Hi! Our restaurant customers can't find enough runners, and they'd like something guests remember. I want us to build a tape-guided waiter robot: a human-shaped figure with a friendly face and two arms that hold one tray out in front. It follows 30 mm magnetic tape, finds its table by a 125 kHz tag in the floor just right of the tape, speaks, and goes home when someone touches its head. Staff key in the table on its back. A 10-inch tablet (VESA 75) goes on the chest for the menu. Count on 150 a year.

It should carry 10 kg, or eight 250 ml cups 75 mm wide, at 0.6 m/s without spilling. The tray sits between 0.95 and 1.2 m up and lifts off for washing. The robot has to pass 700 mm gaps, stay under 1.75 m tall and under 60 kg so two people can lift it, and run 5 hours on a charge from our 24 V chargers. Floors are level, 1:50 at worst, but have edges up to 3 mm that it must climb from standstill, also just after mopping. Kids will shove it: 60 N at shoulder height, from any side, tray full or empty, must not overturn it. From full speed it stops within 0.4 m, for an obstacle or when someone hits the emergency stop, and that button must work even if the software hangs. Stopped or dead, one person has to be able to push it aside.

Drinks will run down it, so think about that. Batteries and electronics must be reachable without taking its clothes off, so to speak. We're a small machine builder, mostly sheet metal and machining, and we have no laminating room, so hand-laid fibreglass is out.

---

**What ten kilos and a shove ask for**

I budget 45 kg, but adding up the pieces gives about 51 kg, so I rate and size everything by the heavier figure: 496 N empty, 594 N loaded. The tray's middle has to lie 315 mm ahead of the axis to clear the chest, so the load pulls forward with 98 N × 0.315 m = 31 N m. A 60 N shove at a shoulder 1.24 m high adds 74 N m. Drinks limit the acceleration: at 0.3 m/s² the liquid tilts 1.75 degrees, about 1 mm at the rim of a 75 mm cup.

**A wide foot under a narrow figure**

Two driven wheels stand 380 mm apart on the middle axis, with castors before and behind, so the robot turns on the spot. A long skirt hides them. It is 592 mm across, which leaves 54 mm a side in a 700 mm gap.

Three supports would always touch the floor. But on a 258 mm circle their edges lie only 129 mm from the middle, and 496 × 0.129 / 1.24 = 52 N overturns the empty robot. I use four castors and six steel skids, 7 mm above the floor on that 258 mm circle. The skids' edges lie 223 mm out: 89 N before the lean is counted. The price is that some 21 to 27 N already lifts two castors, and the robot leans a few degrees onto its skids before it drops back. A sudden shove lands there with speed, so the skids sit low. The front one reaches 112 mm ahead of where its castors touch the floor: the foot of a 1:50 slope takes 2.2 mm of its height, and a 3 mm edge there makes that 5.2 mm. The last 1.8 mm are for rubber that gives. The robot still needs ballast low at the back.

The two 5.8 kg batteries sit 145 mm behind the axle and give back 16.5 N m of the tray's pull.

**Keeping the tyres on the floor**

With rigid drive wheels, a front castor pair on a 3 mm edge would lift the axle about 1.6 mm, and the tyres would lose the floor. So each drive slides on two 10 mm rods under two springs, with 8 mm of travel each way. A spring of 5 N/mm, pressed from 68.5 to 59 mm, gives 48 N. Two of them and the drive's own weight put about 123 N on a tyre. Stiffer springs would take load off the castors and let the body nod. At full drop only 1.5 mm of compression remains, so a wheel over a deep dip has little grip.

Dry, both tyres grip with 0.6 × 246 = 148 N. Loaded, the front castors carry about 255 N. With 50 mm wheels a 3 mm edge takes 138 N, which is too close; with 75 mm wheels it takes 109 N. Those castors are 100 mm high and the deck's top is at 73 mm, so they hang from welded bridges through windows in the deck. The rear pair carries less and stays at 50 mm.

**Driving, stopping and being pushed**

Loaded, the robot needs 12 N for a 1:50 slope, 18 N to accelerate and roughly 15 N for drag: 45 N, or 1.7 N m a wheel. A 60 W motor with a 30:1 planetary gearbox gives 0.19 × 30 × 0.75 = 4.3 N m, rated at 4, and 100 rpm, which is 0.79 m/s. The 3 mm edge takes 4.1 N m for a moment, against a peak of 10.

The wheel's hub runs in two 6804 bearings in a milled aluminium carrier, so the gearbox sees little but torque. At full spring rise a tyre carries about 203 N, and the outer bearing about 0.5 kN, or 1 kN when the tyre also skids sideways.

The emergency stop opens two relays in series with the motor drivers, without any software. Their resting contacts lay an 8.2 ohm resistor across the drivers, and the motors brake themselves. Spring-applied brakes would also hold on a slope, but on a dead robot each would have to be released by hand. Here a held button cuts the resistor off. The trade-off is that only drag holds the robot on a slope. Its 15 N against 12 N is too thin: each wheel needs a light spring-applied shoe brake inside its rim, dropped by the stop relays, with one hand release for both. Their torque is still to be worked out.

For obstacles it brakes at 0.8 m/s²: 0.6² / 1.6 = 0.23 m. The tray reaches about 0.24 m ahead of the front ultrasonic sensor, so braking must start with at least 0.47 m on that sensor, plus its reaction time.

**A steel skeleton that the shell may grow around**

Without fibreglass, the large hollow shells are rotomoulded PA6: one piece, no bonded seam, with a mould that suits 150 a year. Formed halves would show a seam down the whole skirt. But moulded PA6 scatters and swells, from 1% short to 1.4% long. Over the 1,164 mm from hem to shoulder that is 12 mm down or 16 mm up. If the shell carried the arms, the tray would wander with it.

So four 19 mm steel tubes rise from the top deck through the waist and carry the arms. The skirt is screwed down at its hem only, its waist slides on four steel flanges, and the armholes leave 17 mm above and below the arm stubs.

Drinks would run in there, so each arm carries a soft foam pad, 48 × 100 mm, which covers its armhole however far the shoulder has moved. Sideways the shell can swell 1.8 mm towards the arm or shrink 1.3 mm away from it. In a 2 mm gap that would crush the foam, so the gap is 4 mm and the foam 6 mm thick.

Inside each arm a bent S355 tube, 19.05 × 2.1 mm, takes half of a centred load and of the tray's own weight, 55 N at 353 mm: 19.4 N m, or about 45 MPa. All 10 kg over one hand would make about 86 MPa.

**A tray that comes off**

An aluminium plate joins the two palms. The 436 × 324 mm tray lies loose on it, held by a frame that drops into the plate's window. It rests on two force-sensing strips, which tell the controller when something is on it. The rim is 1,080 mm up.

**Making 150 a year**

Flat and folded steel is laser-cut, then welded or bolted, so a change needs no tooling. Skids, pillars and hubs are turned. Arm halves, hatch and tray are formed ABS with draft and even walls. Hands and neck have undercuts and are printed. Motors, castors, batteries, switchgear, sensors and screens are bought.

**Power and the way up for the cables**

Two 12 V, 20 Ah lead-acid blocks hold 480 Wh, or 96 W for 5 hours at best. Screens, sensors, sound and relays take about 35 W at most; cruising adds perhaps 20 W. An undervoltage relay protects the blocks. One loom goes down through a grommet in each of the two upper decks, and another climbs between the mast's tubes. There are plugs at neck, back panel, left wrist and hatch.

**Putting it together and getting back in**

Castors, drives and batteries go on the bottom deck, then come the pillars, the upper decks with the electronics, and the mast. Skirt and torso, wired at the bench, are lowered over it as one shell. The arms slide into their seat from the sides and are bolted through the neck opening; tray plate, neck and head follow.

A rear hatch over a 196 × 432 mm opening gives access to batteries and boards. Foam round its arched top leads spills to both sides, and its foot stays open to drain. Wheels and gearmotors come out from below with the shell on.

**Check against the brief**

- Eight cups: met, four by two take 300 × 150 mm of a floor of about 400 × 288 mm. Payload 10 kg: not shown yet. The arm tube's 86 MPa is far below S355's 355 MPa, but the fatigue of its weld at the shoulder is still to be worked out. A heavy load outside the strips tips the loose tray by 1.5 mm, onto its plate, and 10 kg near the front edge would lift the rear castors in braking; the ballast must keep them down.
- Speed 0.6 m/s: met, 0.79 m/s available. Spilling: to be tested, also in braking for an obstacle, where 0.8 m/s² raises the liquid 3 mm at the rim; if that spills, the robot must brake more gently within its 0.4 m.
- Tray height and washing: met, 1,080 mm, lifts off.
- 700 mm gaps: met, 592 mm. On a turn the tray's corners sweep a 511 mm radius, so tape bends need more room.
- Height: met, 1,583 mm. Mass: about 51 kg, over my own budget, which leaves 9 kg for ballast and brakes together; to be weighed with both.
- Five hours at 24 V: 55 W × 5 h = 275 Wh of a nominal 480 Wh, but the robot turns home at 23.6 V. What aged blocks give until then must be measured, and larger ones fitted if it is too little. Charging is laid out for 4 A; whether the buyer's chargers suit that and lead-acid has to be asked.
- 3 mm edges: too close to call dry. The edge's 109 N, 12 N for a 1:50 slope and up to 15 N of drag make 136 N against 148 N, on an assumed grip of 0.6. Missed on a wet floor, where grip suffices for about 1.5 mm from rest. Longer springs must press the tyres harder, and the ballast must give back the load that this takes off the rear castors; how much, a wet grip test has to show. It must include the rear castors with the tray empty: the ballast weighs on them, and 50 mm wheels climb worse.
- 60 N shove: about 69 N at the worst angle with a full tray, by estimate, too little for a sudden shove: missed until the ballast's weight and place are worked out; to be tested with it and the longer springs.
- Stop within 0.4 m: 0.23 m of braking for obstacles, which leaves 0.28 s to react, about 0.35 m by the button, by estimate; to be tested. Down 1:50 its mean force drops from 31 to 19 N: 0.35 × 31 / 19 = 0.57 m, missed without the brakes. Ballast lengthens both distances, so the brakes must be sized with it aboard. Independent of software: met.
- 1:50 floors: driving met; standing missed without the brakes, since drag alone is too thin; to be tested with them.
- Pushing aside: about 15 N with the button held and the brakes released, to be tested.
- Tape, tag, voice, head touch, back panel and tablet: provided, to be tested together.
- Spills: provided for at the hatch, the armholes and the loudspeaker, to be tested. The tablet, the back panel, its buttons, the charging socket and the load sensor under the tray have no seals in the model yet: they need gaskets or splash-proof types. The loudspeaker's 19 holes would let drinks onto its paper cone, so a waterproof membrane is stuck behind them; the test must also show that the voice stays clear.
- Access with the shell on: met for the batteries and the electronics on the decks. The face board lies behind the visor, which has to be warmed and peeled off. Head and shell stay on for that, but whether the thin acrylic survives it must be tried. The tablet and the loudspeaker are screwed on from inside the shell: unless a hand proves able to reach those screws through the panel's opening and the hatch, they must be fixed from outside.
- No laminating: met.

The longer springs, the ballast and the shoe brakes are not in the model below yet; all three hold up its release.

design.py (build123d, millimetres) builds the pieces and their assembly, and ends with product, the parts list, where each made piece names the folder of its shop programs. Its other words: bodies: what moves as one, the first standing still; joins: how the copies of a body hold; joints: a tree, each at 0 in the pose drawn; stops: copies that meet at the end of a range; couples: gears, screws, belts and cables; rolls: how it runs on the floor; springs: their two ends; cables: drawn only; order: each copy with the way it comes from, and how far; show: about six seconds of the product at work; along: threaded on before the wire is fixed; carries: the load of its use; yearly: how many are made in a year; spec: the ratings, loads, sizes and flows of such a product; drives: what moves each axis; tools: tool points with their payload; unit: two parts of one bought reducer or screw. Part 1 of 4:

FILE: design.py
"""Tape-guided waiter robot. Its sizes count x to its left and y to its back; FACING turns it to look along +x."""
import math
from functools import cache

from build123d import *


# The shell is seated at its hem alone, and drilled once it has taken up room moisture. Its height may be 1% short or 1.4% long:
# the waist slides on the waist plate's flanges, and the armholes are slots
SHELL = 4
BOND, PAINT_T = 0.15, 0.06  # glue line on curved faces; paint on each face of a shell
WAIST_Z = 885
FACING = Rot(0, 0, 90)

# Skirt: (radius, height)
HEM_Z = 22
HEM, HEM_ROUND = [(277, HEM_Z), (282, 56)], 6
BELL = [(290, 75), (296, 110), (292, 165), (280, 250), (264, 350), (243, 450), (216, 550), (184, 650), (147, 750), (114, 826), (88, WAIST_Z)]
HEM_OPEN_R, LUG_R, LUG_W, LUG_SCREW_R, LUG_ROUND = 270, 246, 40, 258, 9
LUG_ANGLES = range(30, 360, 60)
WAIST_OPENING, WAIST_OPENING_Y, SPOT_FACE = (116, 108, 20), 4, 14.287
WAIST_SCREWS = [(-67, -25), (67, -25), (-25, 67), (25, 67)]
SONARS = [(-54, 549), (-19, 549), (0, 487), (19, 549), (54, 549)]  # (degrees from the front, height)
SONAR_HOLE, SONAR_D, SONAR_L, SONAR_PROUD, SONAR_FACE = 19, 23, 18, 3.5, 15
SPEAKER_Z, SOUND_HOLE, SOUND_RINGS = 814, 3, [(0, 1), (20, 6), (40, 12)]  # the membrane's rim is stuck round them
# The hatch opens on the batteries and on all of the top deck: width, height, lower corners, upper corners
HATCH_Z, HATCH_OPENING, HATCH, HATCH_T = 326, (196, 432, 20, 78), (248, 474, 22, 100), 3
HATCH_SCREWS = [(180 + side * degrees, z) for degrees, z in ((21.5, 140), (23, 250), (24.5, 355), (26.5, 485)) for side in (-1, 1)]
HATCH_SEAL, HATCH_SPACER = (8, 5), (10, 5.3, 2.4)  # the spacers stop the hatch when the foam is squeezed by 30%
CHARGE_AT, CHARGE_HOLE = (144, 104), 16.5  # GX16 socket
RIVET_NUTS = {5: (7, 10, 1, 14.5, 5.6, 9), 6: (9, 13, 1.5, 16.5, 7.2, 10)}  # hole, head, head height, length, neck bore, neck length
HATCH_GAP = RIVET_NUTS[5][2] + HATCH_SPACER[2] + BOND

# Torso: height, then half the outline from breastbone to spine: y, five points (x, y), y
TORSO = [
    (872, -93, 46, -80, 80, -46, 93, 0, 80, 46, 46, 80, 93),
    (WAIST_Z, -88, 44, -76, 76, -44, 88, 0, 76, 44, 44, 76, 88),
    (912, -82, 43, -71, 74, -40, 85, 2, 74, 45, 43, 75, 86),
    (960, -85, 49, -74, 82, -40, 93, 5, 82, 50, 48, 82, 92),
    (1015, -96, 58, -85, 95, -42, 105, 10, 94, 60, 56, 95, 104),
    (1060, -118, 66, -108, 103, -48, 112, 16, 102, 68, 62, 104, 112),
    (1095, -135, 72, -125, 110, -48, 118, 22, 109, 72, 66, 108, 116),
    (1120, -136, 74, -124, 116, -42, 126, 28, 116, 75, 69, 109, 117),
    (1150, -118, 76, -102, 127, -22, 144, 34, 129, 80, 74, 109, 117),
    (1186, -91, 76, -74, 134, -12, 160, 38, 134, 88, 76, 108, 114),
    (1215, -68, 76, -52, 134, -4, 158, 38, 134, 80, 76, 103, 109),
    (1236, -50, 70, -35, 122, 1, 140, 37, 122, 73, 70, 97, 103),
    (1254, -35, 51, -25, 86, 2, 99, 34, 86, 66, 51, 88, 95),
    (1268, -24, 33, -16, 57, 4, 66, 32, 57, 60, 33, 80, 88),
    (1277, -17, 23, -10, 40, 8, 46, 32, 40, 56, 23, 74, 81)]
COLLAR_Z, COLLAR_Y = 1268, 32
COLLAR_OPENING = (108, 36, 17)  # with the neck unscrewed, the arm bolts are reached through it
COLLAR_SCREWS, NECK_FLOOR, NECK_BORE = [(0, 6), (0, 58)], 6, 26
ARMHOLE_X, ARMPIT_Z, FLANK_LEAN = 134, 1131, 16
ARM_GAP = 4  # between torso and arm: 2.2 to 5.3 as the shell swells or shrinks
SHOULDER_SEAL = (48, 100, 16, 6)  # foam pad: width, height, corner, free thickness
FLANK_X = ARMHOLE_X - ARM_GAP
SHOULDER_Y, SHOULDER_Z = 38, 1186
ARMHOLE = (38, 60, 8)  # 17 of play above and below the stub
TABLET, TABLET_AT, TABLET_LEAN = (262, 174, 12), (0, -82, 1187), 36
VESA, TABLET_LEAD_HOLE = 75, 20  # VESA 75 face
BACK_Y, PANEL_Z, PANEL, PANEL_OPENING, PANEL_SCREWS = 104, 1148, (140, 96, 6), (122, 78, 9), (128, 84)
PANEL_T, PANEL_DEEP, PANEL_GLASS = 5, 22, (110, 66, 2)
BUTTON_Z, BUTTON_PITCH, BUTTON_HOLE = 1060, 42, 22.5  # IEC 60947 22 mm holes
POWER_AT, STOP_AT, RELEASE_AT = ((k * BUTTON_PITCH, BACK_Y, BUTTON_Z) for k in (-1, 0, 1))

# Neck: height, middle y, half width, half depth
NECK_Y = 29
NECK = [(COLLAR_Z + 1, COLLAR_Y, 64, 55), (1274, 31, 56, 51), (1284, 31, 49, 48), (1302, NECK_Y, 46, 46), (1330, NECK_Y - 2, 45, 45), (1362, NECK_Y - 3, 46, 46)]
NECK_SCREW_Z, NECK_SCREW_Y = 1304, -16
# Moulded and swollen, the head's spigot measures 69.2 to 71.4. The neck's bore is 73 and lies off centre:
# the screw clamps the spigot to its front, and a foam strip takes up the play behind
SPIGOT_D, SPIGOT_Z, SPIGOT_PLAY, SPIGOT_HOLE, SPIGOT_ROUND, CHIN_GAP = 70, 1290, 3, 30, 5, 1
LINER, LINER_Z, LINER_ROOM = (10, 6), 1320, 4

# Head, about the middle of its ball
HEAD_AT, HEAD_R, HEAD_WALL = (0, -4, 1457), 126, 3
VISOR, VISOR_BOW, VISOR_Z, VISOR_T, VISOR_GAP = (179, 131, 26), 140, -12, 1.85, 2
REBATE, LEDGE = 3.5, 4.5  # the seat of visor and face mount
EAR_D, EAR_X, EAR_Y, EAR_Z, EAR_T, EAR_RIM, EAR_BLEND = 92, 135, 17, 14, 2.5, 2, 9
EAR_BED = 0.5  # foam tape under disc and rim lets the head swell
FACE_Y, FACE_BOARD, FACE_SCREWS = -74, (146, 100, 26), [(-66, -8), (66, -8), (0, 44)]
TOUCH_Z = 119  # underside of the pad in the crown
EYE = [(17, 17), (23, 23), (29, 29), (36, 35), (44, 35), (51, 29), (57, 23), (63, 17)]  # from the visor's middle
SMILE = [(3, -43), (9, -41), (15, -38), (21, -35)]
FACE_DOTS = [(side * x, z) for row in (EYE, SMILE) for side in (-1, 1) for x, z in row[::side]]

# Arm, from shoulder to wrist: back edge (y, z), front edge (y, z), depth outside and inside the parting
ARM_X, ARM_WALL, ARM_DRAFT, SHOULDER_R, WRIST_Y = 148, 2.6, 2, 53, -285
ARM = [
    (SHOULDER_Y + SHOULDER_R, SHOULDER_Z, SHOULDER_Y - SHOULDER_R, SHOULDER_Z, 56, 62),
    (83, 1147, -7, 1153, 50, 48),
    (59, 1086, -15, 1114, 46, 33),
    (31, 1016, -41, 1044, 45, 32),
    (-3, 941, -69, 974, 43, 31),
    (-23, 897, -80, 951, 43, 31),
    (-50, 868, -85, 945, 44, 32),
    (-88, 860, -91, 943, 45, 33),
    (-124, 872, -97, 945, 45, 33),
    (-164, 906, -118, 959, 41, 29),
    (-219, 966, -181, 1008, 31, 25),
    (-248, 1001, -215, 1036, 25, 24),
    (-267, 1021, -248, 1054, 22, 24),
    (WRIST_Y, 1029, WRIST_Y, 1057.5, 21, 25),
    (WRIST_Y - 16, 1031, WRIST_Y - 16, 1057.5, 21, 25)]
STUB_HOLE, SEAM = 36, 0.18  # SEAM is the arms' glue line, filled and sanded before painting
FORMER_T, FORMER_END_Y, FORMER_TOP_Z, FORMER_EYE = 10, -236, 1232, 72
# Palm: y, middle x, half width, underside height. Fingers and thumb: root (x, y), degrees turned in, length
PALM = [(WRIST_Y, 146, 23, 1029), (-302, 142, 29, 1029), (-325, 131, 38, 1030), (-350, 119, 41, 1033), (-378, 107, 39, 1038)]
FINGERS, FINGER_D = [(139, -366, 20, 76), (120, -366, 23, 80), (101, -364, 26, 68), (85, -358, 30, 52), (150, -312, -16, 58)], 16

# Tray and cups
TRAY, TRAY_Y, TRAY_Z, TRAY_H, TRAY_T, TRAY_RIM, TRAY_SLOPE = (436, 324, 42), -315, 1063, 15, 2.7, 5, 12
STUD_L, TRAY_WINDOW, LOCATOR_T, LOCATOR_W, LOCATOR_PLAY = 18, (160, 190, 20), 5, 12, 1
DISH_STRIP, DISH_STRIP_X, DISH_SENSOR, DISH_SENSOR_Y = (15, 260, 1.5), 120, (50, 36, 8), TRAY_Y + 116
DISH_Z = TRAY_Z + DISH_STRIP[2]  # underside of the tray, which lies loose on the two strips
CUP = (75, 53, 86)
CUPS = [(-116, -230), (-22, -228), (54, -232), (130, -235), (-158, -431), (-80, -431), (45, -423), (140, -431)]

# Decks and pillars
THIN, PLATE, THICK, CAP_T = 1.9, 3.42, 4.76, 7.94
DECK_Z, DECK_D, MIDDLE_DECK, TOP_D = 70, 530, (330, 290, 30), 450
PILLAR_XY, PILLAR_D, PILLAR_L, PILLAR_STUD, PILLAR_TAP, TOMMY_HOLE = 126, 14.287, 120, 18, 20, 4
RELIEF = (6.2, 3)  # behind an M8 stud
CLINCH = {4: (5.4, 7.9, 2), 6: (8.7, 11, 4)}  # self-clinching nuts: hole, body, height
DECK_TOP = DECK_Z + PLATE
MIDDLE_Z = DECK_TOP + PILLAR_L
MIDDLE_TOP = MIDDLE_Z + THIN
TOP_Z = MIDDLE_TOP + PILLAR_L
TOP_TOP = TOP_Z + THIN
NOTCH_R, NOTCH_W, TAB_W, TAB_SLOT = 243, 52, 44, (13.5, 7.5)  # a hem screw may lie 3.7 further in or out
RIB_X, RIB, RIB_ARCH = 100, (128, 162, 110, 62), (70, 40, 24)  # foot before and behind the axle, back, height; width, height, corner
TAB_Z = HEM_Z - RIVET_NUTS[6][2] - PLATE
TAB = [(207, DECK_Z - PLATE / 2), (238, DECK_Z - PLATE / 2), (238, TAB_Z + PLATE / 2), (269, TAB_Z + PLATE / 2)]
BUSHINGS, MIDDLE_GROMMET, TOP_GROMMET, WAIST_GROMMET = [(0, -100), (-142, 88)], (0, 0), (0, 8), (0, 0)
BUSHING, GROMMET, BEAM_BUSHING = (20, 17.6, 23), (30, 24, 37), (12, 9.6, 15)  # hole, bore, flange

# Castors: as far out as they can swivel inside the hem. The rear pair, 50 mm, stands wide. The front pair carries the tray's load and meets
# floor edges first: it is 75 mm, stands far ahead, and hangs through the deck from two bridges
CASTOR_R, CASTOR_ANGLES, FRONT_R, FRONT_ANGLES = 217, (131, 49), 200, (-113, -67)
FRONT_WINDOW, BRIDGE_SPAN, BRIDGE_W, BRIDGE_HOLE = 106, 122, 64, 12.5

# Anti-tip skids, one under each skirt tab. Shoved, the robot leans 3 to 6 degrees onto them and drops back. To overturn it takes
# 73 N or more at the shoulder, from any side, and 69 N or more with 10 kg on the tray
SKID_D, SKID_FOOT, SKID_RIM, SKID_Z, SKID_HOLE, SKID_WELL = 25, 16, 3, 7, 6.6, (11.5, 4.5)
SKID_H = TAB_Z - SKID_Z

# Wheel drive; lengths along the axle count from the robot's middle
WHEEL_D, WHEEL_W, WHEEL_X, RIM_D, WEB_T = 150, 40, 190, 126, 6
AXLE_Z = WHEEL_D / 2
WHEEL_PULL = 16  # room beside each wheel: it comes off its hub and drops out below
RATIO, MOTOR_RPM, MOTOR_D, MOTOR_L, GEARBOX_D, GEARBOX_L = 30, 3000, 57, 55, 52, 58
PILOT_D, GEARBOX_PCD, SHAFT_D, SHAFT_L = 30, 44, 12, 28
KEY, KEY_L, KEY_AT, KEYWAY_TO = 4, 20, 16, 7.8  # DIN 6885 A 4 x 4 x 20
CARRIER_X, CARRIER_T, CARRIER_W, YOKE_W, YOKE_H, CARRIER_ROUND = 132, 34, 64, 124, 40, 7
COUNTERBORE, CAP_SCREWS, CAP_TAP = (8, 6), 50, 10
BEARING = (20, 32, 7)  # 6804-2RS
SEAT_L = 26
SEAT_X, CAP_X = CARRIER_X + CARRIER_T - SEAT_L, CARRIER_X + CARRIER_T
SPACER_D, SPACER_BORE, SPACER_L = 23.5, 20.1, SEAT_L - 2 * BEARING[2]
HUB_TAIL, CLIP_GROOVE, CLIP_T = 4, (19, 1.3), 1.2  # DIN 471 20 x 1.2
HUB_NECK, HUB_FLANGE, HUB_PILOT, HUB_RELIEF, WHEEL_PCD = 8, (50, 8), (24, 4), (17, 20), 38
WEB_X = CAP_X + HUB_NECK + HUB_FLANGE[1]
LEAD_IN, PILOT_PLAY, JOURNAL_D = 0.5, 0.06, BEARING[0] + 0.01  # journal m5

# Suspension: two rods and two springs a wheel. 48 N a spring puts 123 N on each tyre, half of the empty weight on the two; dry, they grip with 148 N.
# With 10 kg on the tray the front castors carry 255 N: from rest they climb 3 mm with 109 N and 5 mm with 147 N.
# The rear pair then stays down to 1.07 m/s2 (32 N m against 30.2 kg m)
TRAVEL, ROD_D, ROD_Y, ROD_STUD = 8, 10, 48, 15
ROD_HOLE = 8.4  # the carrier lines the rods up before their nuts are drawn to 5 N m
ROD_X = CARRIER_X + CARRIER_T / 2
BUSH_D, BUSH_L, BUSH_FLANGE, BUSH_PRESS = 16, 10, (22, 3), 0.04  # s7 in H7
BUSH_LAND = BUSH_FLANGE[0] + 1
BUFFER_T = 4
YOKE_Z = DECK_TOP + BUFFER_T + TRAVEL + BUSH_FLANGE[1]
SPRING_Z = YOKE_Z + YOKE_H + BUSH_FLANGE[1]
SEAT_FLANGE, SEAT_NOSE, SEAT_BORE = (22, 3), 13.6, 10.2
SPRING_D, SPRING_WIRE, SPRING_COILS, SPRING_FREE, SPRING_L = 19, 2.2, 10, 68.5, MIDDLE_Z - SEAT_FLANGE[1] - SPRING_Z

# Batteries: 181 x 77 x 167 lead-acid blocks
BATTERY, BATTERY_Y, POSTS, MAT_T = (77, 181, 167), 145, (48, 76), 4  # the posts face the hatch
POST_D, POST_H, POST_WELL, POST_GRIP = 12, 10, 14, 11.6  # a cover's bore is stretched over its post
BATTERY_Z = DECK_TOP + THIN + MAT_T
HOLDER, HOLDER_ARMS, HOLDER_H, HOLDER_SCREWS = (163.5, 191), (70, 90), 32, (50, 100)  # 161.6 x 189.1 inside: blocks 2 over size, strap and pads
BATTERY_PAD = (80, 20, 6)  # the blocks squeeze it to 4
STRAP_W, STRAP_T, STRAP_SLOT, STRAP_Z = 38, 1.2, (44, 4), 20

# Floor sensors
BRACKET_Y, BRACKET_W = -86, 170  # the guide bar lies just behind the front castors' swing
BRACKET = [(BRACKET_Y + 26, DECK_Z - THIN / 2), (BRACKET_Y, DECK_Z - THIN / 2), (BRACKET_Y, 26)]
BRACKET_SCREWS = [(-55, BRACKET_Y + 16), (55, BRACKET_Y + 16)]
GUIDE, GUIDE_Z, GUIDE_SCREWS, GUIDE_SLOT = (165, 30, 25), 40, 150, (14, 4.5)
READER, READER_AT, READER_SCREWS = (80, 50, 40), (-87, 64), 60  # the tags lie to the right of the tape

# Electrics
BOARD_T, BOARD_EDGE, BOARD_HOLE, STANDOFF_D, STANDOFF_L = 1.6, 5, 3.2, 4.2, 10
MAIN_BOARD, MAIN_AT = (160, 100, 3), (0, -72)
DRIVER_BOARD, DRIVERS_AT = (104, 80, 3), [(150, 0, 90), (-150, 0, -90)]  # x, y, turn
SERIES = {"VH": (3.96, 0, 9, 16), "XH": (2.5, 2.4, 5.8, 10), "PH": (2, 1.9, 4.5, 8)}  # JST: pitch, length beyond the ways, depth, mated height
# A series and pole count stands for one pin-out in the whole robot. On a board no two sockets are alike, but for the drivers' links, which carry no supply
MAIN_PLUGS = {"right driver": (("XH", 6), -58, 42), "supply": (("VH", 4), -36, 42), "guide": (("PH", 4), -14, 42), "tag": (("PH", 5), 5, 42), "stop": (("XH", 8), 32, 42),
              "left driver": (("XH", 6), 58, 42), "radio": (("PH", 8), -59, -42), "panel": (("XH", 4), -39, -42), "tablet": (("XH", 2), -22, -42), "sonar": (("PH", 6), -4, -42),
              "head": (("XH", 7), 19, -42), "tray": (("XH", 3), 41, -42), "voice": (("PH", 7), 60, -42)}
DRIVER_PLUGS = {"power": (("VH", 2), -32, 32), "motor": (("VH", 3), 26, 32), "hall": (("XH", 5), 27, -33), "control": (("XH", 6), -28, -33)}
FACE_PLUGS = {"head": (("XH", 7), 0, -18), "touch": (("XH", 3), 0, 2)}
PLUG_NAMES = {("VH", 2): "Power plug", ("VH", 3): "Motor plug", ("VH", 4): "Supply plug",
              **{("XH", ways): f"Plug {ways}" for ways in range(2, 9)}, **{("PH", ways): f"Small plug {ways}" for ways in range(4, 9)}}
MODULE_EAR, MODULE_EAR_T, MODULE_SOCKET = 7, 3, 5
CONVERTER, SONAR_BOX, VOICE_BOX, RADIO_BOX = (58, 44, 22), (84, 50, 20), (76, 52, 24), (54, 36, 16)
CONVERTERS_AT, SONAR_BOX_AT, VOICE_AT, RADIO_AT = [(160, 79, 0), (-160, 79, 0)], (-54, 60, 0), (54, 60, 0), (0, -168, 0)
RESISTOR, RESISTOR_AT = (74, 30, 13), (0, 105, 0)
LINE_PLUG, TORSO_PLUG, BATTERY_PLUG, CHARGE_PLUG = (8, 18, 24), (24, 11, 26), (16, 8, 24), (20, 10, 30)
CLIP_ANGLES, CLIP_Z, CLIP_BORE, CLIP_RISE = (80, 130), 565, 10, 8
RAIL, RAIL_Y, RAIL_SCREWS = (248, 35, 15), 168, 234  # EN 60715; the deep rail lifts its end units over the mast's feet
DIN, DIN_PITCH = (17.5, 82, 66), 18
DIN_X = {name: DIN_PITCH * (5.5 - k) for k, name in enumerate(("diode", "charge", "fuse", "breaker", "control", "guard", "main", "plus", "drive", "second", "limiter", "minus"))}
DIN_SHOULDER, DIN_TERMINAL = 44, 32

# Mast, shoulders and arm cores
TUBE_D, MAST_WALL, CORE_WALL, BEND_R = 19.05, 1.6, 2.1, 45
FOOT_XY, FOOT_W, MAST_XY = 104, 36, 26
STUB, STUB_X, STUB_LEAD_X = (25.4, 2.1, 3), (2.5, 168), 76  # side, wall, corner
STUB_BOLTS, CORE_X, CRUSH_SLEEVE = (12, 42), 152, (12.7, 1.6)  # the threads keep 4.9 from the uprights, whose fillets have a leg of 2.5
CAP_Z = SHOULDER_Z - STUB[0] / 2 - CAP_T
MAST_CAP, MAST_CAP_Y, MAST_CAP_HOLE = (106, 98, 20), 7, 20
STUB_PLAY, SEAT_FRONT_Y, SEAT_JAWS, SEAT_FLARE = 0.4, 15, (50, 34), (10, 2.5)  # jaws: front and rear, from the middle; flare: length, width
WAIST_PLATE, WAIST_FLANGE, WAIST_PLAY, TIES_Z = (102, 94, 16), (48, 44), 0.5, (950, 1000)  # flange: width, height
WAIST_PLATE_Z = WAIST_Z + WAIST_FLANGE[1] / 2
WAIST_SPANS = [size - 2 * WAIST_PLAY - THIN for size in WAIST_OPENING[:2]]  # of the flanges, on the sheet's middle line
UPRIGHT = [(FOOT_XY * math.sqrt(2), TOP_TOP + THICK), (FOOT_XY * math.sqrt(2), 375), (MAST_XY * math.sqrt(2), 820), (MAST_XY * math.sqrt(2), CAP_Z)]
PALM_Z = TRAY_Z - 2 * THICK
CORE = [(SHOULDER_Y, SHOULDER_Z - STUB[0] / 2), (SHOULDER_Y, 1128), (-71, 868), (-258, PALM_Z - TUBE_D / 2), (-315, PALM_Z - TUBE_D / 2)]
SHOULDER_FLANGE_D = 64
PALM_HEEL, PALM_W, PALM_STUDS = (CORE_X, -302), 26, [(130, -338), (118, -358)]
PALM_LEAD = Vector(-1, 0.15, 0)  # the way of the dish sensor's lead through the hand
TRAY_PLATE = (392, 276, 26)
PLATE_BREAK = 0.3  # fingers meet the plate's edges when they lift the tray

# Loudspeaker mount
SPEAKER_BACK, BAFFLE_T, MOUNT_D = 24, 6, 108
MEMBRANE = (96, 0.3)  # diameter, thickness

# Rear swivel castor, as sold
CASTOR_D = 50  # wheel diameter
CASTOR_W = 20  # tread width
CASTOR_H = 70  # total height, floor to plate top
CASTOR_PL = 60  # plate length
CASTOR_PW = 60  # plate width
CASTOR_PT = 2  # plate thickness
CASTOR_HX = 48  # bolt holes apart, along the plate's length
CASTOR_HY = 48  # bolt holes apart, along its width
CASTOR_HOLE = 6.2  # bolt hole
CASTOR_OFF = 23  # axle behind the swivel axis
CASTOR_HUB = 25  # hub length, between the fork's legs
CASTOR_AXLE = 6  # axle bolt
CASTOR_T = 2  # fork sheet thickness
CASTOR_RACE = 40  # diameter of the swivel bearing
CASTOR_RH = 8  # height of the swivel bearing

# Front swivel castor, as sold
FRONT_D = 75  # wheel diameter
FRONT_W = 25  # tread width
FRONT_H = 100  # height from the floor to the head's top
FRONT_OFF = 30  # axle behind the swivel axis
FRONT_HEAD = 44  # swivel head diameter
FRONT_CUP = 5  # height of the head's fixed cup
FRONT_T = 2.5  # fork sheet thickness
FRONT_KING = 12  # diameter of the king pin
FRONT_STEM = 12  # stem thread
FRONT_STEM_L = 25  # stem length above the head
FRONT_HUB = 29  # hub length, between the fork's legs
FRONT_AXLE = 8  # axle diameter
BRIDGE_H = FRONT_H - DECK_TOP

# Loudspeaker, as sold
SPEAKER_W = 78  # frame's width, both ways
SPEAKER_DEEP = 34  # depth behind the flange
SPEAKER_CUT = 73  # cut-out
SPEAKER_PITCH = 63  # between the screw holes, both ways
SPEAKER_HOLE = 4  # screw hole
SPEAKER_TRAY = 20  # basket depth
SPEAKER_MAG = 50  # magnet diameter
SPEAKER_MAG_T = 8  # magnet thickness
SPEAKER_MAG_ID = 22  # magnet's hole
SPEAKER_PLATE = 3  # thickness of each steel plate at the magnet

# Emergency stop button, as sold
STOP_D = 22  # threaded body in the hole
STOP_COLLAR = 29.5  # collar diameter
STOP_COLLAR_H = 11  # collar height
STOP_HEAD = 40  # mushroom head diameter
STOP_HEAD_H = 19  # head height
STOP_RISE = 39  # head's top above the panel
STOP_TRAVEL = 5  # travel to the latch
STOP_PANEL = 2  # panel thickness that it is drawn for
STOP_MAX_PANEL = 5  # thickest panel
STOP_NUT = 29  # fixing ring diameter
STOP_NUT_H = 6  # fixing ring height
STOP_DEEP = 47  # depth behind the panel's front
STOP_BLOCK_W = 10  # width of one contact block
STOP_BLOCK_L = 38  # length of the contact blocks
STOP_BLOCKS = 2  # contact blocks side by side
STOP_SCREW = 5.5  # head of a terminal screw, turned from behind

# Power button and drive release button, as sold
POWER_BARREL = 22  # barrel thread, major diameter
POWER_HEAD = 25  # head diameter
POWER_HEAD_H = 2.2  # head height
POWER_BUTTON = 17  # button diameter
POWER_RAISE = 0.3  # how far the button stands above the head
POWER_TRAVEL = 3  # button travel
POWER_THREAD_L = 16  # threaded length behind the panel's front
POWER_DEPTH = 30  # depth behind the panel's front, without the tabs
POWER_TABS = [[-5.5, 0], [0, 0], [5.5, 0], [0, -5.5], [0, 5.5]]  # tabs' places, x and y
POWER_TAB_L = 7  # tab length
POWER_NUT = 25  # nut across flats
POWER_PANEL = 2  # panel thickness for which the nut is drawn
POWER_RING = [19.4]  # diameter of the light ring

# Large washer, as sold
WASHER_HOLE = 5.3  # hole
WASHER_D = 15  # outer diameter
WASHER_T = 1  # thickness


# ---------------------------------------------------------------- sculpted surfaces

UP = (Align.CENTER, Align.CENTER, Align.MIN)
DOWN = (Align.CENTER, Align.CENTER, Align.MAX)


def grid(dx, dy, at=(0, 0)):
    """The corners of a rectangle, or the ends of a line if one side is 0."""
    return sorted({(at[0] + i * dx / 2, at[1] + j * dy / 2) for i in (-1, 1) for j in (-1, 1)})


def polar(r, degrees):
    return r * math.cos(math.radians(degrees)), r * math.sin(math.radians(degrees))


def even(rows, count):
    """Rows at even steps, on curves that pass through the given ones and never overshoot them."""
    steps = [math.dist(a, b) for a, b in zip(rows, rows[1:])]
    rates = [[(v - u) / h for u, v in zip(a, b)] for a, b, h in zip(rows, rows[1:], steps)]
    slopes = [rates[0], *([2 * p * q / (p + q) if p * q > 0 else 0 for p, q in zip(a, b)] for a, b in zip(rates, rates[1:])), rates[-1]]
    out = []
    for i in range(count):
        s, k = i * sum(steps) / (count - 1), 0
        while k < len(steps) - 1 and s > steps[k]:
            s, k = s - steps[k], k + 1
        t, h = s / steps[k], steps[k]
        out.append([(1 + 2 * t) * (1 - t) ** 2 * a + t * (1 - t) ** 2 * h * p + t * t * (3 - 2 * t) * b + t * t * (t - 1) * h * q
                    for a, b, p, q in zip(rows[k], rows[k + 1], slopes[k], slopes[k + 1])])
    return out


def ring(points):
    """A smooth closed outline."""
    return Wire([Edge.make_spline([Vector(p) for p in points], periodic=True, parameters=list(range(len(points) + 1)))])


def lining(solid, wall, around, along):
    """Rows of points that lie one wall inside a loft's skin."""
    skin = solid.faces().filter_by(GeomType.BSPLINE).sort_by(SortBy.AREA)[-1]
    return [[skin.position_at(i / around, v) - skin.normal_at(i / around, v) * wall for i in range(around + 1)] for v in along]


@cache
def bell_curve():
    return Edge.make_spline([Vector(r, z) for r, z in BELL])


def on_skirt(degrees, z):
    """The plane that touches the skirt so many degrees to the left of the front: its z points out, its y up."""
    at = bell_curve().find_intersection_points(Axis((0, z, 0), (1, 0, 0)))[0]
    way = bell_curve().tangent_at(at)
    return Plane(Rot(0, 0, degrees) * Plane((0, -at.X, z), (1, 0, 0), (0, -way.Y, -way.X)).location)


def sound_holes():
    middle = on_skirt(0, SPEAKER_Z)
    for radius, count in SOUND_RINGS:
        for k in range(count):
            x, up = polar(radius, 360 * k / count)
            z = SPEAKER_Z + up * middle.y_dir.Z
            yield on_skirt(math.degrees(x / -on_skirt(0, z).origin.Y), z)


def skirt_holes():
    """(plane, diameter) of each drilled hole."""
    return [*((on_skirt(*at), SONAR_HOLE) for at in SONARS),
            *((at, SOUND_HOLE) for at in sound_holes()),
            *((on_skirt(*at), RIVET_NUTS[5][0]) for at in HATCH_SCREWS),
            (on_skirt(*CHARGE_AT), CHARGE_HOLE),
            *((Plane((*polar(LUG_SCREW_R, a), HEM_Z), z_dir=(0, 0, -1)), RIVET_NUTS[6][0]) for a in LUG_ANGLES),
            *((Plane((x, y, WAIST_Z)), 5.5) for x, y in WAIST_SCREWS)]


def drills(holes, depth=9):
    return [Solid.make_cylinder(d / 2, 2 * depth, at.offset(-depth)) for at, d in holes]


@cache
def bell(wall=0):
    """The skirt as a full body, or what lies one wall inside it."""
    curve = bell_curve()
    side = [curve @ (k / 24) + (curve % (k / 24)).rotate(Axis.Z, 90) * wall for k in range(25)]
    side[-1] += (curve % 1) * ((WAIST_Z - wall - side[-1].Y) / (curve % 1).Y)
    flowing = Solid.make_loft([Wire.make_circle(p.X, Plane((0, 0, p.Y), polar(1, 45))) for p in side])
    foot, step = (Vector(p) for p in HEM)
    up = (step - foot).normalized()
    step += up.rotate(Axis.Z, 90) * wall
    foot = step + up * ((HEM_Z + wall - step.Y) / up.Y)
    with BuildPart() as body:
        add(flowing)
        with BuildSketch(Plane.XZ.rotated((0, 0, 45))):
            with BuildLine():
                Polyline(side[0], (0, side[0].Y), (0, foot.Y))
                FilletPolyline((0, foot.Y), foot, step, radius=HEM_ROUND - wall / 2)
                Spline(step, side[0], tangents=(up, curve % 0))  # the hem's step is a soft blend
            make_face()
        revolve(axis=Axis.Z)
        if wall == SHELL:  # the melt fills the corner
            chamfer(body.edges().group_by(Axis.Z)[-1], 0.4 * wall)
    return body.part


def hem_opening():
    with BuildSketch() as opening:
        Circle(HEM_OPEN_R)
        with PolarLocations(LUG_R + LUG_W / 2, len(LUG_ANGLES), LUG_ANGLES[0]):
            Rectangle(LUG_W, LUG_W, mode=Mode.SUBTRACT)
        fillet([v for v in opening.vertices() if abs(v.Y) > 1], LUG_ROUND)
    return opening.sketch


REAR = Plane((0, 0, HATCH_Z), (-1, 0, 0), (0, 1, 0))
WAIST = Plane((0, WAIST_OPENING_Y, WAIST_Z), (1, 0, 0))
HATCH_AT = on_skirt(180, HATCH_Z).location


def doorway(width, high, lower, upper):
    """An outline with an arched top, from which liquid runs off to both sides."""
    with BuildSketch() as outline:
        Rectangle(width, high)
        fillet(outline.vertices().group_by(Axis.Y)[0], lower)
        fillet(outline.vertices().group_by(Axis.Y)[-1], upper)
    return outline.sketch


def make_skirt():
    with BuildPart() as skirt:
        add(bell())
        add(bell(SHELL), mode=Mode.SUBTRACT)
        extrude(hem_opening(), HEM_Z + 2 * SHELL, mode=Mode.SUBTRACT)
        with BuildSketch(WAIST):
            RectangleRounded(*WAIST_OPENING)
        extrude(amount=-2 * SHELL, mode=Mode.SUBTRACT)
        with Locations([(x, y, WAIST_Z) for x, y in WAIST_SCREWS]):  # the heads of the torso's rivet nuts stand in these
            Hole(SPOT_FACE / 2, RIVET_NUTS[5][2])
        extrude(REAR * doorway(*HATCH_OPENING), 400, dir=REAR.z_dir, mode=Mode.SUBTRACT)
        add(drills(skirt_holes()), mode=Mode.SUBTRACT)
    return skirt.part


def hatch_holes():
    return [(Plane(HATCH_AT.inverse() * on_skirt(*at).location).offset(HATCH_GAP + HATCH_T), 5.5) for at in HATCH_SCREWS]


def hatch_crown(out=0):
    """The skirt's form as the hatch sees it, out to the hatch's inner face or so much further."""
    return HATCH_AT.inverse() * bell(-HATCH_GAP - out)


def make_hatch():
    """Eight screws draw it onto the seal, until its spacers stand on the rivet nuts"""
    outside, inside = hatch_crown(HATCH_T), hatch_crown()
    with BuildPart() as hatch:
        extrude(doorway(*HATCH), 100, both=True)
        add(outside, mode=Mode.INTERSECT)
        add(inside, mode=Mode.SUBTRACT)
        add(drills(hatch_holes()), mode=Mode.SUBTRACT)
    return hatch.part


def make_hatch_seal():
    """One strip, stuck to the skirt under the hatch's rim. It leads spills round the opening, also with the hatch off; the open foot drains and airs"""
    (width, high, lower, upper), (wide, thick) = HATCH, HATCH_SEAL
    outside, inside = hatch_crown(thick - HATCH_GAP), hatch_crown(PAINT_T - HATCH_GAP)
    with BuildPart() as seal:
        with BuildSketch():
            add(doorway(*HATCH))
            add(doorway(width - 2 * wide, high - 2 * wide, lower - wide, upper - wide), mode=Mode.SUBTRACT)
            split(bisect_by=Plane.ZX.offset(lower + 1 - high / 2))
        extrude(amount=100, both=True)
        add(outside, mode=Mode.INTERSECT)
        add(inside, mode=Mode.SUBTRACT)
    return seal.part


FLANKS = [Plane((side * FLANK_X, SHOULDER_Y, SHOULDER_Z), (0, side, 0), (side, 0, 0)) for side in (1, -1)]
CHEST = Plane(TABLET_AT, (1, 0, 0), (0, *polar(1, 180 - TABLET_LEAN)))
BACK = Plane((0, BACK_Y, PANEL_Z), (-1, 0, 0), (0, 1, 0))


def flanks(inset, low, high):
    """What lies between the armholes' faces, which lean in below the armpits."""
    x = ARMHOLE_X - inset
    half = [(x - (ARMPIT_Z - low) * math.tan(math.radians(FLANK_LEAN)), low), (x, ARMPIT_Z), (x, high)]
    with BuildPart() as between:
        with BuildSketch(Plane.XZ):
            Polygon(*half, *((-x, z) for x, z in half[::-1]), align=None)
        extrude(amount=200, both=True)
    return between.part


@cache
def torso_loft():
    outlines = []
    for z, front, *sides, back in even(TORSO, 34):
        half = list(zip(sides[::2], sides[1::2]))
        outlines.append(ring([(0, back, z), *((-x, y, z) for x, y in half[::-1]), (0, front, z), *((x, y, z) for x, y in half)]))
    return Solid.make_loft(outlines)


@cache
def torso_body(wall=0):
    """The torso as a full body with its flat seats, or what lies one wall inside it."""
    flowing = torso_loft()
    if wall:
        rows = lining(flowing, wall, 36, [k / 33 for k in range(34)])
        for k in (0, -1):
            rows[k] = [Vector(p.X, p.Y, rows[k][0].Z) for p in rows[k]]
        flowing = Solid.make_loft([ring(row[:-1]) for row in rows])
    with BuildPart() as body:
        with Locations((0, BACK_Y - wall, WAIST_Z + wall)):
            Box(2 * (FLANK_X - wall), 300, COLLAR_Z - WAIST_Z - 2 * wall, align=(Align.CENTER, Align.MAX, Align.MIN))
        split(bisect_by=CHEST.offset(-wall), keep=Keep.BOTTOM)
        add(flowing, mode=Mode.INTERSECT)
        if wall:
            chamfer(body.edges().group_by(Axis.Z)[0], 0.3 * wall)
    return body.part


def torso_holes():
    return [*((Plane((x, y, WAIST_Z), z_dir=(0, 0, -1)), RIVET_NUTS[5][0]) for x, y in WAIST_SCREWS),
            *((Plane(CHEST.location * Pos(at)), 4.5) for at in grid(VESA, VESA)), (CHEST, TABLET_LEAD_HOLE),
            *((Plane(BACK.location * Pos(at)), 4) for at in grid(*PANEL_SCREWS)),  # M3 heat-set inserts
            *((Plane((x, y, COLLAR_Z)), 5) for x, y in COLLAR_SCREWS),  # M4 heat-set inserts
            *((Plane(at, z_dir=BACK.z_dir), BUTTON_HOLE) for at in (STOP_AT, POWER_AT, RELEASE_AT))]


def make_torso():
    with BuildPart() as torso:
        add(torso_body())
        add(torso_body(SHELL), mode=Mode.SUBTRACT)
        for at, opening in ((WAIST, WAIST_OPENING), (Plane((0, COLLAR_Y, COLLAR_Z)), COLLAR_OPENING), (BACK, PANEL_OPENING), *((flank, ARMHOLE) for flank in FLANKS)):
            with BuildSketch(at):
                RectangleRounded(*opening)
            extrude(amount=SHELL + 1, both=True, mode=Mode.SUBTRACT)
        add(drills(torso_holes(), SHELL + 2), mode=Mode.SUBTRACT)
    return torso.part


def liner_outline():
    with BuildSketch() as outline:
        Circle(SPIGOT_D / 2 + LINER_ROOM)
        Circle(SPIGOT_D / 2 + LINER_ROOM - LINER[1], mode=Mode.SUBTRACT)
        split(bisect_by=Plane.ZX)
    return outline.sketch


def make_neck_liner():
    with BuildPart() as liner:
        extrude(liner_outline(), LINER[0])
    return liner.part


def make_neck():
    outlines = [Plane((0, y, z)) * Ellipse(a + 0.01, b).face() for z, y, a, b in even(NECK, 14)]
    width, depth, corner = COLLAR_OPENING
    with BuildPart() as neck:
        loft(outlines)
        extrude(outlines[0], COLLAR_Z - NECK[0][0])
        with BuildSketch(Plane((0, COLLAR_Y, COLLAR_Z))):  # lip in the collar, 0.4 of play a side
            RectangleRounded(width - 0.8, depth - 0.8, corner - 0.4)
        extrude(amount=-SHELL)
        chamfer(neck.edges().group_by(Axis.Z)[0], 0.6)
        with Locations((0, NECK_Y + SPIGOT_PLAY / 2, SPIGOT_Z)):
            Cylinder((SPIGOT_D + SPIGOT_PLAY) / 2, 100, align=UP, mode=Mode.SUBTRACT)
        extrude(Pos(0, NECK_Y, LINER_Z) * liner_outline(), LINER[0] + 2, mode=Mode.SUBTRACT)
        with Locations((0, COLLAR_Y, SPIGOT_Z)):
            Hole(NECK_BORE / 2)
        with Locations([(x, y, SPIGOT_Z) for x, y in COLLAR_SCREWS]):
            CounterBoreHole(4.5 / 2, 9 / 2, SPIGOT_Z - COLLAR_Z - NECK_FLOOR)
        with Locations(HEAD_AT):
            Sphere(HEAD_R + CHIN_GAP, rotation=(0, -90, 0), mode=Mode.SUBTRACT)
        chamfer(neck.faces().filter_by(GeomType.SPHERE)[0].wires().sort_by(SortBy.LENGTH)[-1].edges(), 1.2)
        with Locations(Plane((0, NECK_SCREW_Y, NECK_SCREW_Z), z_dir=(0, -1, 0))):
            Cylinder(4.5 / 2, 20, align=DOWN, mode=Mode.SUBTRACT)
            Cylinder(4.2, 5, align=UP, mode=Mode.SUBTRACT)
    return neck.part


FACE = Plane((0, 0, VISOR_Z), (1, 0, 0), (0, -1, 0))
SPIGOT_AT = Vector(0, NECK_Y, SPIGOT_Z) - Vector(HEAD_AT)


def ball(radius):
    """A sphere whose seam lies at the back."""
    return Solid.make_sphere(radius, Plane((0, 0, 0), (0, 1, 1), (0, -1, 1)))


def visor_outline(grow=0):
    width, high, corner = VISOR
    with BuildSketch(FACE) as outline:
        Rectangle(2 * width, high + 2 * grow)
        for side in (-1, 1):
            with Locations((side * (VISOR_BOW - width / 2), 0)):
                Circle(VISOR_BOW + grow, mode=Mode.INTERSECT)
        fillet([v for v in outline.vertices() if abs(v.Y) > 1], corner + grow)
    return outline.sketch


def rebate_cone(*steps):
    """A cone from the head's middle through the edge of the visor's rebate. steps: (distance from the middle, how much wider it is there)."""
    edge = visor_outline(VISOR_GAP).wire()
    rim = [Vector(p.X, -math.sqrt(HEAD_R ** 2 - p.X ** 2 - p.Z ** 2), p.Z) for p in (edge @ (k / 60) for k in range(60))]
    rows = [[p * (r / HEAD_R) + (rim[(k + 1) % 60] - rim[k - 1]).cross(p).normalized() * grow for k, p in enumerate(rim)] for r, grow in steps]
    level = lambda row, y: [p * (y / p.Y) for p in row]
    return Solid.make_loft([ring(row) for row in (level(rows[0], -30), *rows, level(rows[-1], -HEAD_R - 5))], ruled=True)


@cache
def head_body(wall=0):
    """The head as a full body with ear bosses, spigot and visor rebate, or what lies one wall inside it."""
    rebate = rebate_cone((HEAD_R - REBATE - wall - 1, 0.2 * wall), (HEAD_R - wall + 1, 1.6 * wall)) - ball(HEAD_R - REBATE - wall)
    with BuildPart() as body:
        add(ball(HEAD_R - wall))
        with Locations((0, EAR_Y, EAR_Z)):
            Cylinder(EAR_D / 2 - wall, 2 * (EAR_X - wall), rotation=(0, 90, 0))
        fillet(body.edges().filter_by(GeomType.BSPLINE), EAR_BLEND + wall)
        with Locations(SPIGOT_AT + (0, 0, wall)):
            Cylinder(SPIGOT_D / 2 - wall, HEAD_R, align=UP)
        fillet(body.edges().group_by(Axis.Z)[0], SPIGOT_ROUND - wall)  # it leads the spigot past the foam
        if wall:
            fillet([e for e in body.edges().filter_by(GeomType.BSPLINE) if e.center().Z < -HEAD_R / 2], wall)
        add(rebate, mode=Mode.SUBTRACT)
    return body.part


def head_holes():
    return [(Plane(SPIGOT_AT, z_dir=(0, 0, -1)), SPIGOT_HOLE),
            (Plane(SPIGOT_AT + (0, -SPIGOT_D / 2, NECK_SCREW_Z - SPIGOT_Z), z_dir=(0, -1, 0)), 5)]  # M4 heat-set insert


def make_head():
    outside, inside = head_body(), head_body(HEAD_WALL)
    with BuildPart() as head:
        add(outside)
        add(inside, mode=Mode.SUBTRACT)
        extrude(visor_outline(-LEDGE), HEAD_R, dir=FACE.z_dir, mode=Mode.SUBTRACT)
        add(drills(head_holes()), mode=Mode.SUBTRACT)
    return head.part


def make_visor():
    with BuildPart() as visor:
        extrude(visor_outline(), HEAD_R + 1, dir=FACE.z_dir)
        add(ball(HEAD_R), mode=Mode.INTERSECT)
        add(ball(HEAD_R - VISOR_T), mode=Mode.SUBTRACT)
    return visor.part


def make_ear_disc():
    with BuildPart() as disc:
        Cylinder(EAR_D / 2 - EAR_RIM - BOND, EAR_T, align=UP)
    return disc.part


def make_ear_tape():
    with BuildPart() as tape:
        Cylinder(EAR_D / 2, EAR_BED, align=UP)
    return tape.part


def make_ear_rim():
    with BuildPart() as rim:
        Cylinder(EAR_D / 2, EAR_T, align=UP)
        chamfer(rim.edges().group_by(Axis.Z)[-1], EAR_RIM / 2)
        Hole(EAR_D / 2 - EAR_RIM)
    return rim.part


def arch(points):
    """A smooth bow, closed by its chord."""
    return Wire([Edge.make_spline(points, parameters=list(range(len(points)))), Edge.make_line(points[-1], points[0])])


@cache
def arm_half(way, wall=0):
    """The left arm's outer (way 1) or inner (-1) half as a full body, or the room in it. It runs on past parting and wrist."""
    if wall:
        rows = lining(arm_half(way), wall, 16, [k / 70 for k in (0, 0.5, *range(1, 71))])
        rows[0] = [Vector(p.X, p.Y, rows[0][8].Z) for p in rows[0]]
        a, b, c = rows[-1][::8]
        square = (b - a).cross(c - a).normalized()
        rows[-1] = [p - square * square.dot(p - a) for p in rows[-1]]
        return Solid.make_loft([arch(row) for row in rows])
    cap = []
    for degrees in range(85, 0, -5):
        r, up = polar(SHOULDER_R, degrees)
        cap.append((SHOULDER_Y + r, SHOULDER_Z + up, SHOULDER_Y - r, SHOULDER_Z + up, *(depth * r / SHOULDER_R for depth in ARM[0][4:])))
    arches = []
    for y0, z0, y1, z1, *depths in cap[:3] + even(cap[3:] + ARM, 60):
        middle, half, depth = Vector(ARM_X, (y0 + y1) / 2, (z0 + z1) / 2), Vector(0, y1 - y0, z1 - z0) / 2, depths[way < 0]
        sunk = depth * math.sin(math.radians(1.5 * ARM_DRAFT))  # the widest line lies behind the parting, which gives the draft
        past = math.degrees(math.asin((SHELL - sunk) / (depth + sunk)))
        turns = [polar(1, -past + (180 + 2 * past) * k / 12) for k in range(13)]
        arches.append(arch([middle + half * c + Vector(way * ((depth + sunk) * s - sunk), 0, 0) for c, s in turns]))
    return Solid.make_loft(arches)


def arm_body(way, wall=0):
    half = arm_half(way, wall)
    return half if way > 0 else half - flanks(-wall, TRAY_Z - 40, COLLAR_Z)


@cache
def arm_shell(way, side):
    with BuildPart() as shell:
        with Locations((ARM_X + way * (50 + SEAM / 2), WRIST_Y + BOND + 250, TRAY_Z)):
            Box(100, 500, 500)
        add(arm_body(way), mode=Mode.INTERSECT)
        add(arm_body(way, ARM_WALL), mode=Mode.SUBTRACT)
        if way < 0:
            with Locations((ARMHOLE_X, SHOULDER_Y, SHOULDER_Z)):
                Cylinder(STUB_HOLE / 2, 4 * ARM_WALL, rotation=(0, 90, 0), mode=Mode.SUBTRACT)
        if side < 0:
            mirror(about=Plane.YZ, mode=Mode.REPLACE)
    return shell.part


def make_left_arm_outer():
    return arm_shell(1, 1)


def make_left_arm_inner():
    return arm_shell(-1, 1)


def make_right_arm_outer():
    return arm_shell(1, -1)


def make_right_arm_inner():
    return arm_shell(-1, -1)


def make_shoulder_seal():
    """z = 0 on the arm's flat face. It slides on the torso's flank and covers the armhole, 16 higher or 12 lower too"""
    width, high, corner, thick = SHOULDER_SEAL
    with BuildPart() as seal:
        with BuildSketch():
            RectangleRounded(width, high, corner)
            Circle(STUB_HOLE / 2, mode=Mode.SUBTRACT)
        extrude(amount=-thick)
    return seal.part


def make_arm_former():
    """It lies in the arm's parting, bonded round the core. Each half slips over its edge, which lines them up and backs most of the seam"""
    cut = Plane.YZ.offset(ARM_X - FORMER_T / 2)
    edge = cut.to_local_coords(section(arm_half(-1, ARM_WALL), cut).face().outer_wire())
    inward = 90 if sum((edge @ (k / 40)).cross(edge @ ((k + 1) / 40)).Z for k in range(40)) > 0 else -90
    rim = [edge @ (k / 160) + (edge % (k / 160)).rotate(Axis.Z, inward) * BOND for k in range(160)]
    wrist = min(range(160), key=lambda k: rim[k].X)
    rim = [(p.X, p.Y) for p in rim[wrist:] + rim[:wrist] if p.X > FORMER_END_Y]
    with BuildPart() as former:
        with BuildSketch():
            with BuildLine():
                Spline(rim)
                Line(rim[-1], rim[0])
            make_face()
        extrude(amount=FORMER_T)
        with BuildSketch():
            with BuildLine():
                FilletPolyline(*CORE, radius=BEND_R)
            trace(line_width=TUBE_D + 2 * BOND)
        extrude(amount=FORMER_T, both=True, mode=Mode.SUBTRACT)
        with Locations((SHOULDER_Y, SHOULDER_Z)):
            Hole(FORMER_EYE / 2)
        split(bisect_by=Plane.ZX.offset(FORMER_TOP_Z), keep=Keep.BOTTOM)
    return former.part

def tray_dish(wall=0):
    """The tray's hollow as a full body, up to the underside of its rim, or one wall further in and up."""
    length, width, corner = TRAY
    with BuildPart() as dish:
        for z, inset in ((wall, TRAY_RIM + TRAY_SLOPE + 0.4 * wall), (TRAY_H - TRAY_T + wall, TRAY_RIM + 0.4 * wall)):
            with BuildSketch(Plane.XY.offset(z)):
                RectangleRounded(length - 2 * inset, width - 2 * inset, corner - inset)
        loft(ruled=True)
    return dish.part


def make_tray():
    outside, inside = tray_dish(), tray_dish(TRAY_T)
    with BuildPart() as tray:
        add(outside)
        with BuildSketch(Plane.XY.offset(TRAY_H)):
            RectangleRounded(*TRAY)
        extrude(amount=-TRAY_T)
        add(inside, mode=Mode.SUBTRACT)
        fillet(tray.faces().sort_by(Axis.Z)[-1].inner_wires()[0].edges(), TRAY_T)
    return tray.part


def make_tray_locator():
    """A frame under the tray that drops into the tray plate's window"""
    with BuildPart() as locator:
        with BuildSketch() as frame:
            RectangleRounded(*TRAY_WINDOW)
            offset(amount=-LOCATOR_PLAY)
            offset(frame.sketch, -LOCATOR_W, mode=Mode.SUBTRACT)
        extrude(amount=LOCATOR_T)
    return locator.part


def make_cup():
    top, foot, high = CUP[0] / 2 - 1.5, CUP[1] / 2, CUP[2] - 1.5
    with BuildPart() as cup:
        with BuildSketch(Plane.XZ):
            Polygon((0, 5), (foot - 0.2, 5), (foot - 0.8, 0), (foot, 0), (top - 0.5, high), (top - 1.1, high), (foot, 5.6), (0, 5.6), align=None)
            with Locations((top, high)):
                Circle(1.5)  # rolled rim
        revolve(axis=Axis.Z)
    return cup.part


def make_tablet_case():
    length, width, thick = TABLET
    with BuildPart() as case:
        with BuildSketch():
            RectangleRounded(length, width, 5)
        extrude(amount=thick)
        fillet(case.edges().group_by(Axis.Z)[0], 2)
        with BuildSketch(Plane.XY.offset(thick)):
            RectangleRounded(length - 4, width - 4, 3)
        extrude(amount=-2, mode=Mode.SUBTRACT)
        with Locations(grid(VESA, VESA)):
            Cylinder(2, 8, align=UP, mode=Mode.SUBTRACT)
        Box(12, 8, 10, align=DOWN)  # supply plug
        with Locations((length / 2, width / 2 - 16, thick / 2)):
            Box(24, 9, 6)  # memory stick
    return case.part


def make_tablet_bezel():
    length, width, thick = TABLET
    with BuildPart() as bezel:
        with BuildSketch(Plane.XY.offset(thick)):
            RectangleRounded(length - 4, width - 4, 3)
            Rectangle(length - 36, width - 38, mode=Mode.SUBTRACT)
            with Locations((0, width / 2 - 10)):
                Circle(2, mode=Mode.SUBTRACT)  # camera
        extrude(amount=-2)
        with Locations((10 - length / 2, width / 2 - 34, thick)):
            Cone(6, 4, 3, align=UP)  # home button
    return bezel.part


def make_tablet_display():
    length, width, thick = TABLET
    with BuildPart() as display:
        with Locations((0, 0, thick)):
            Box(length - 36, width - 38, 2, align=DOWN)
    return display.part


def hand(side):
    top = TRAY_Z - THICK - 0.3
    palm = Solid.make_loft([ring([(x + half * c, y, (low + high) / 2 + (high - low) / 2 * s) for c, s in (polar(1, a) for a in range(-90, 270, 30))])
                            for y, x, half, low, high in even([(*row, top + 0.6 + 2 * k) for k, row in enumerate(PALM)], 10)])
    (end_y, end_z), plate = CORE[-1], palm_outline(0.3)
    with BuildPart() as piece:
        add(palm)
        for x, y, turn, length in FINGERS:
            with BuildSketch(Plane((x, y, top - 6), polar(1, -90 - turn), polar(1, -turn))):
                with Locations((length / 2 - FINGER_D / 2, 0)):
                    SlotOverall(length, FINGER_D)
                split(bisect_by=Plane.XZ)
            revolve(axis=Axis((x, y, top - 6), polar(1, -90 - turn)))
        split(bisect_by=Plane.XY.offset(top), keep=Keep.BOTTOM)
        with BuildSketch(Plane((CORE_X, end_y - 8, end_z + TUBE_D), (0, 0, 1), (0, 1, 0))):  # bed of the core
            SlotCenterToCenter(2 * TUBE_D, TUBE_D + 0.4)
        extrude(amount=50, mode=Mode.SUBTRACT)
        extrude(Pos(0, 0, PALM_Z - BOND) * plate, 2 * THICK, mode=Mode.SUBTRACT)
        with Locations([(x, y, PALM_Z) for x, y in PALM_STUDS]):  # a socket reaches the tray's nuts from below
            Hole(12.5 / 2)
        with Locations((CORE_X, end_y - 8, PALM_Z - 2.5)):
            Box(30, 50, 20, align=Align.MIN, mode=Mode.SUBTRACT)
        with Locations(Plane((CORE_X, end_y - 5, end_z), z_dir=PALM_LEAD)):
            Cylinder(4, 90, align=UP, mode=Mode.SUBTRACT)
        if side < 0:
            mirror(about=Plane.YZ, mode=Mode.REPLACE)
    return piece.part


def make_left_hand():
    return hand(1)


def make_right_hand():
    return hand(-1)


FACE_PLANE = FACE.offset(-FACE_Y - BOARD_T)


def make_face_mount():
    """A black tub whose flange lies under the visor's edge: it carries the face board and keeps its light in."""
    wall, boss = 1.6, 5
    level = lambda outline, below: Pos(FACE_PLANE.offset(-below).origin - FACE.origin) * outline
    room, flange = visor_outline(-LEDGE - BOND - wall), rebate_cone((HEAD_R, -0.8))
    with BuildPart() as mount:
        add(flange)
        add(ball(HEAD_R - REBATE + BOND), mode=Mode.SUBTRACT)
        extrude(level(visor_outline(-LEDGE - BOND), boss + 2), HEAD_R, dir=FACE.z_dir)
        add(ball(HEAD_R - VISOR_T - BOND), mode=Mode.INTERSECT)
        extrude(level(room, boss), HEAD_R, dir=FACE.z_dir, mode=Mode.SUBTRACT)
        with BuildSketch(FACE_PLANE):
            RectangleRounded(60, 60, 10)
        extrude(amount=-2 * boss, mode=Mode.SUBTRACT)
        with Locations(FACE_PLANE), Locations(FACE_SCREWS):
            Cylinder(4, boss, align=DOWN)
            Hole(2.3 / 2)
    return mount.part


SPEAKER_PLANE = on_skirt(0, SPEAKER_Z).offset(-SPEAKER_BACK)


def make_speaker_membrane():
    """Stuck inside the skirt by its rim, it keeps drinks out of the sound holes"""
    outside = SPEAKER_PLANE.location.inverse() * bell(SHELL + BOND)
    inside = SPEAKER_PLANE.location.inverse() * bell(SHELL + BOND + MEMBRANE[1])
    with BuildPart() as membrane:
        Cylinder(MEMBRANE[0] / 2, SPEAKER_BACK, align=UP)
        add(outside, mode=Mode.INTERSECT)
        add(inside, mode=Mode.SUBTRACT)
    return membrane.part


def make_speaker_mount():
    """Its rim is bonded inside the skirt, round the sound holes; the loudspeaker is screwed on from behind"""
    room = SPEAKER_PLANE.location.inverse() * bell(SHELL + BOND)
    with BuildPart() as mount:
        Cylinder(MOUNT_D / 2, SPEAKER_BACK, align=UP)
        add(room, mode=Mode.INTERSECT)
        with Locations((0, 0, BAFFLE_T)):
            Cylinder(MOUNT_D / 2 - 5, SPEAKER_BACK, align=UP, mode=Mode.SUBTRACT)
        Hole(SPEAKER_CUT / 2)
        Cylinder(SPEAKER_W / 2 - 0.2, 1.2, align=UP, mode=Mode.SUBTRACT)  # seat of the card ring
        with Locations(grid(SPEAKER_PITCH, SPEAKER_PITCH)):
            Hole(2.3 / 2)
    return mount.part


# ---------------------------------------------------------------- chassis

def turned(at, x, y=0):
    """A point given in the frame of a module at (x, y, turn)."""
    c, s = polar(1, at[2])
    return at[0] + x * c - y * s, at[1] + x * s + y * c


def module_screws(*modules):
    return [turned(at, side * (size[0] / 2 + MODULE_EAR)) for at, size in modules for side in (-1, 1)]


def board_screws(size):
    return grid(size[0] - 2 * BOARD_EDGE, size[1] - 2 * BOARD_EDGE)


PILLARS = grid(2 * PILLAR_XY, 2 * PILLAR_XY)
RODS = [(side * ROD_X, side * y) for side in (1, -1) for y in (-ROD_Y, ROD_Y)]
CASTORS = [polar(CASTOR_R, a) for a in CASTOR_ANGLES]
FRONT_CASTORS = [polar(FRONT_R, a) for a in FRONT_ANGLES]
LUGS = [polar(LUG_SCREW_R, a) for a in LUG_ANGLES]
CASTOR_SCREWS = [at for castor in CASTORS for at in grid(CASTOR_HX, CASTOR_HY, castor)]
HOLDER_NUTS = grid(*HOLDER_SCREWS, (0, BATTERY_Y))
MAIN_SCREWS = board_screws(MAIN_BOARD) + grid(0, 60)
TOP_STANDOFFS = [turned(at, *p) for at in DRIVERS_AT for p in board_screws(DRIVER_BOARD)] + [turned((*MAIN_AT, 0), *p) for p in MAIN_SCREWS]
TOP_MODULE_SCREWS = module_screws(*((at, CONVERTER) for at in CONVERTERS_AT), (SONAR_BOX_AT, SONAR_BOX), (VOICE_AT, VOICE_BOX), (RADIO_AT, RADIO_BOX), (RESISTOR_AT, RESISTOR))
TOP_NUTS = TOP_MODULE_SCREWS + grid(RAIL_SCREWS, 0, (0, RAIL_Y))


def circles(holes):
    """{diameter: places} as faces."""
    return [Pos(at) * Face(Wire.make_circle(d / 2)) for d, places in holes.items() for at in places]


def make_bottom_deck():
    with BuildPart() as deck:
        with BuildSketch() as outline:
            Circle(DECK_D / 2)
            with PolarLocations(NOTCH_R + NOTCH_W / 2, len(LUG_ANGLES), LUG_ANGLES[0]):  # the skirt's lugs pass here
                Rectangle(NOTCH_W, NOTCH_W, mode=Mode.SUBTRACT)
            with PolarLocations(WHEEL_X + WHEEL_PULL / 2, 2):
                Rectangle(WHEEL_W + 10 + WHEEL_PULL, WHEEL_D + 10, mode=Mode.SUBTRACT)
            Rectangle(2 * WHEEL_X, CARRIER_W + 6, mode=Mode.SUBTRACT)  # a gearmotor slides inward and drops out below
            fillet([v for v in outline.vertices() if abs(v.Y) > 1], LUG_ROUND)
            add(circles({CLINCH[6][0]: CASTOR_SCREWS, CLINCH[4][0]: HOLDER_NUTS + BRACKET_SCREWS, 8.5: PILLARS, ROD_HOLE: RODS,
                         4.5: grid(READER_SCREWS, 0, READER_AT), BUSHING[0]: BUSHINGS, FRONT_WINDOW: FRONT_CASTORS}), mode=Mode.SUBTRACT)
        extrude(amount=PLATE)
    return deck.part


def make_deck_rib():
    """It bridges the drives' window."""
    (front, rear, back, high), (wide, rise, corner) = RIB, RIB_ARCH
    with BuildPart() as rib:
        with BuildSketch():
            Polygon((-front, 0), (rear, 0), (rear, 8), (back / 2, high), (-back / 2, high), (-front, 8), align=None)
            RectangleRounded(wide, 2 * rise, corner, mode=Mode.SUBTRACT)
        extrude(amount=PLATE)
    return rib.part


def make_middle_deck():
    with BuildPart() as deck:
        with BuildSketch() as outline:
            RectangleRounded(*MIDDLE_DECK)
            with Locations((0, BATTERY_Y)):
                Rectangle(HOLDER[0] + 12, HOLDER[1] + 10, mode=Mode.SUBTRACT)
            fillet([v for v in outline.vertices() if abs(v.X) < RIB_X], 8)
            add(circles({8.5: PILLARS, ROD_HOLE: RODS, GROMMET[0]: [MIDDLE_GROMMET]}), mode=Mode.SUBTRACT)
        extrude(amount=THIN)
    return deck.part


def make_top_deck():
    with BuildPart() as deck:
        with BuildSketch():
            Circle(TOP_D / 2)
            add(circles({CLINCH[4][0]: TOP_NUTS, STANDOFF_D: TOP_STANDOFFS, 8.5: PILLARS, GROMMET[0]: [TOP_GROMMET]}), mode=Mode.SUBTRACT)
        extrude(amount=THIN)
    return deck.part
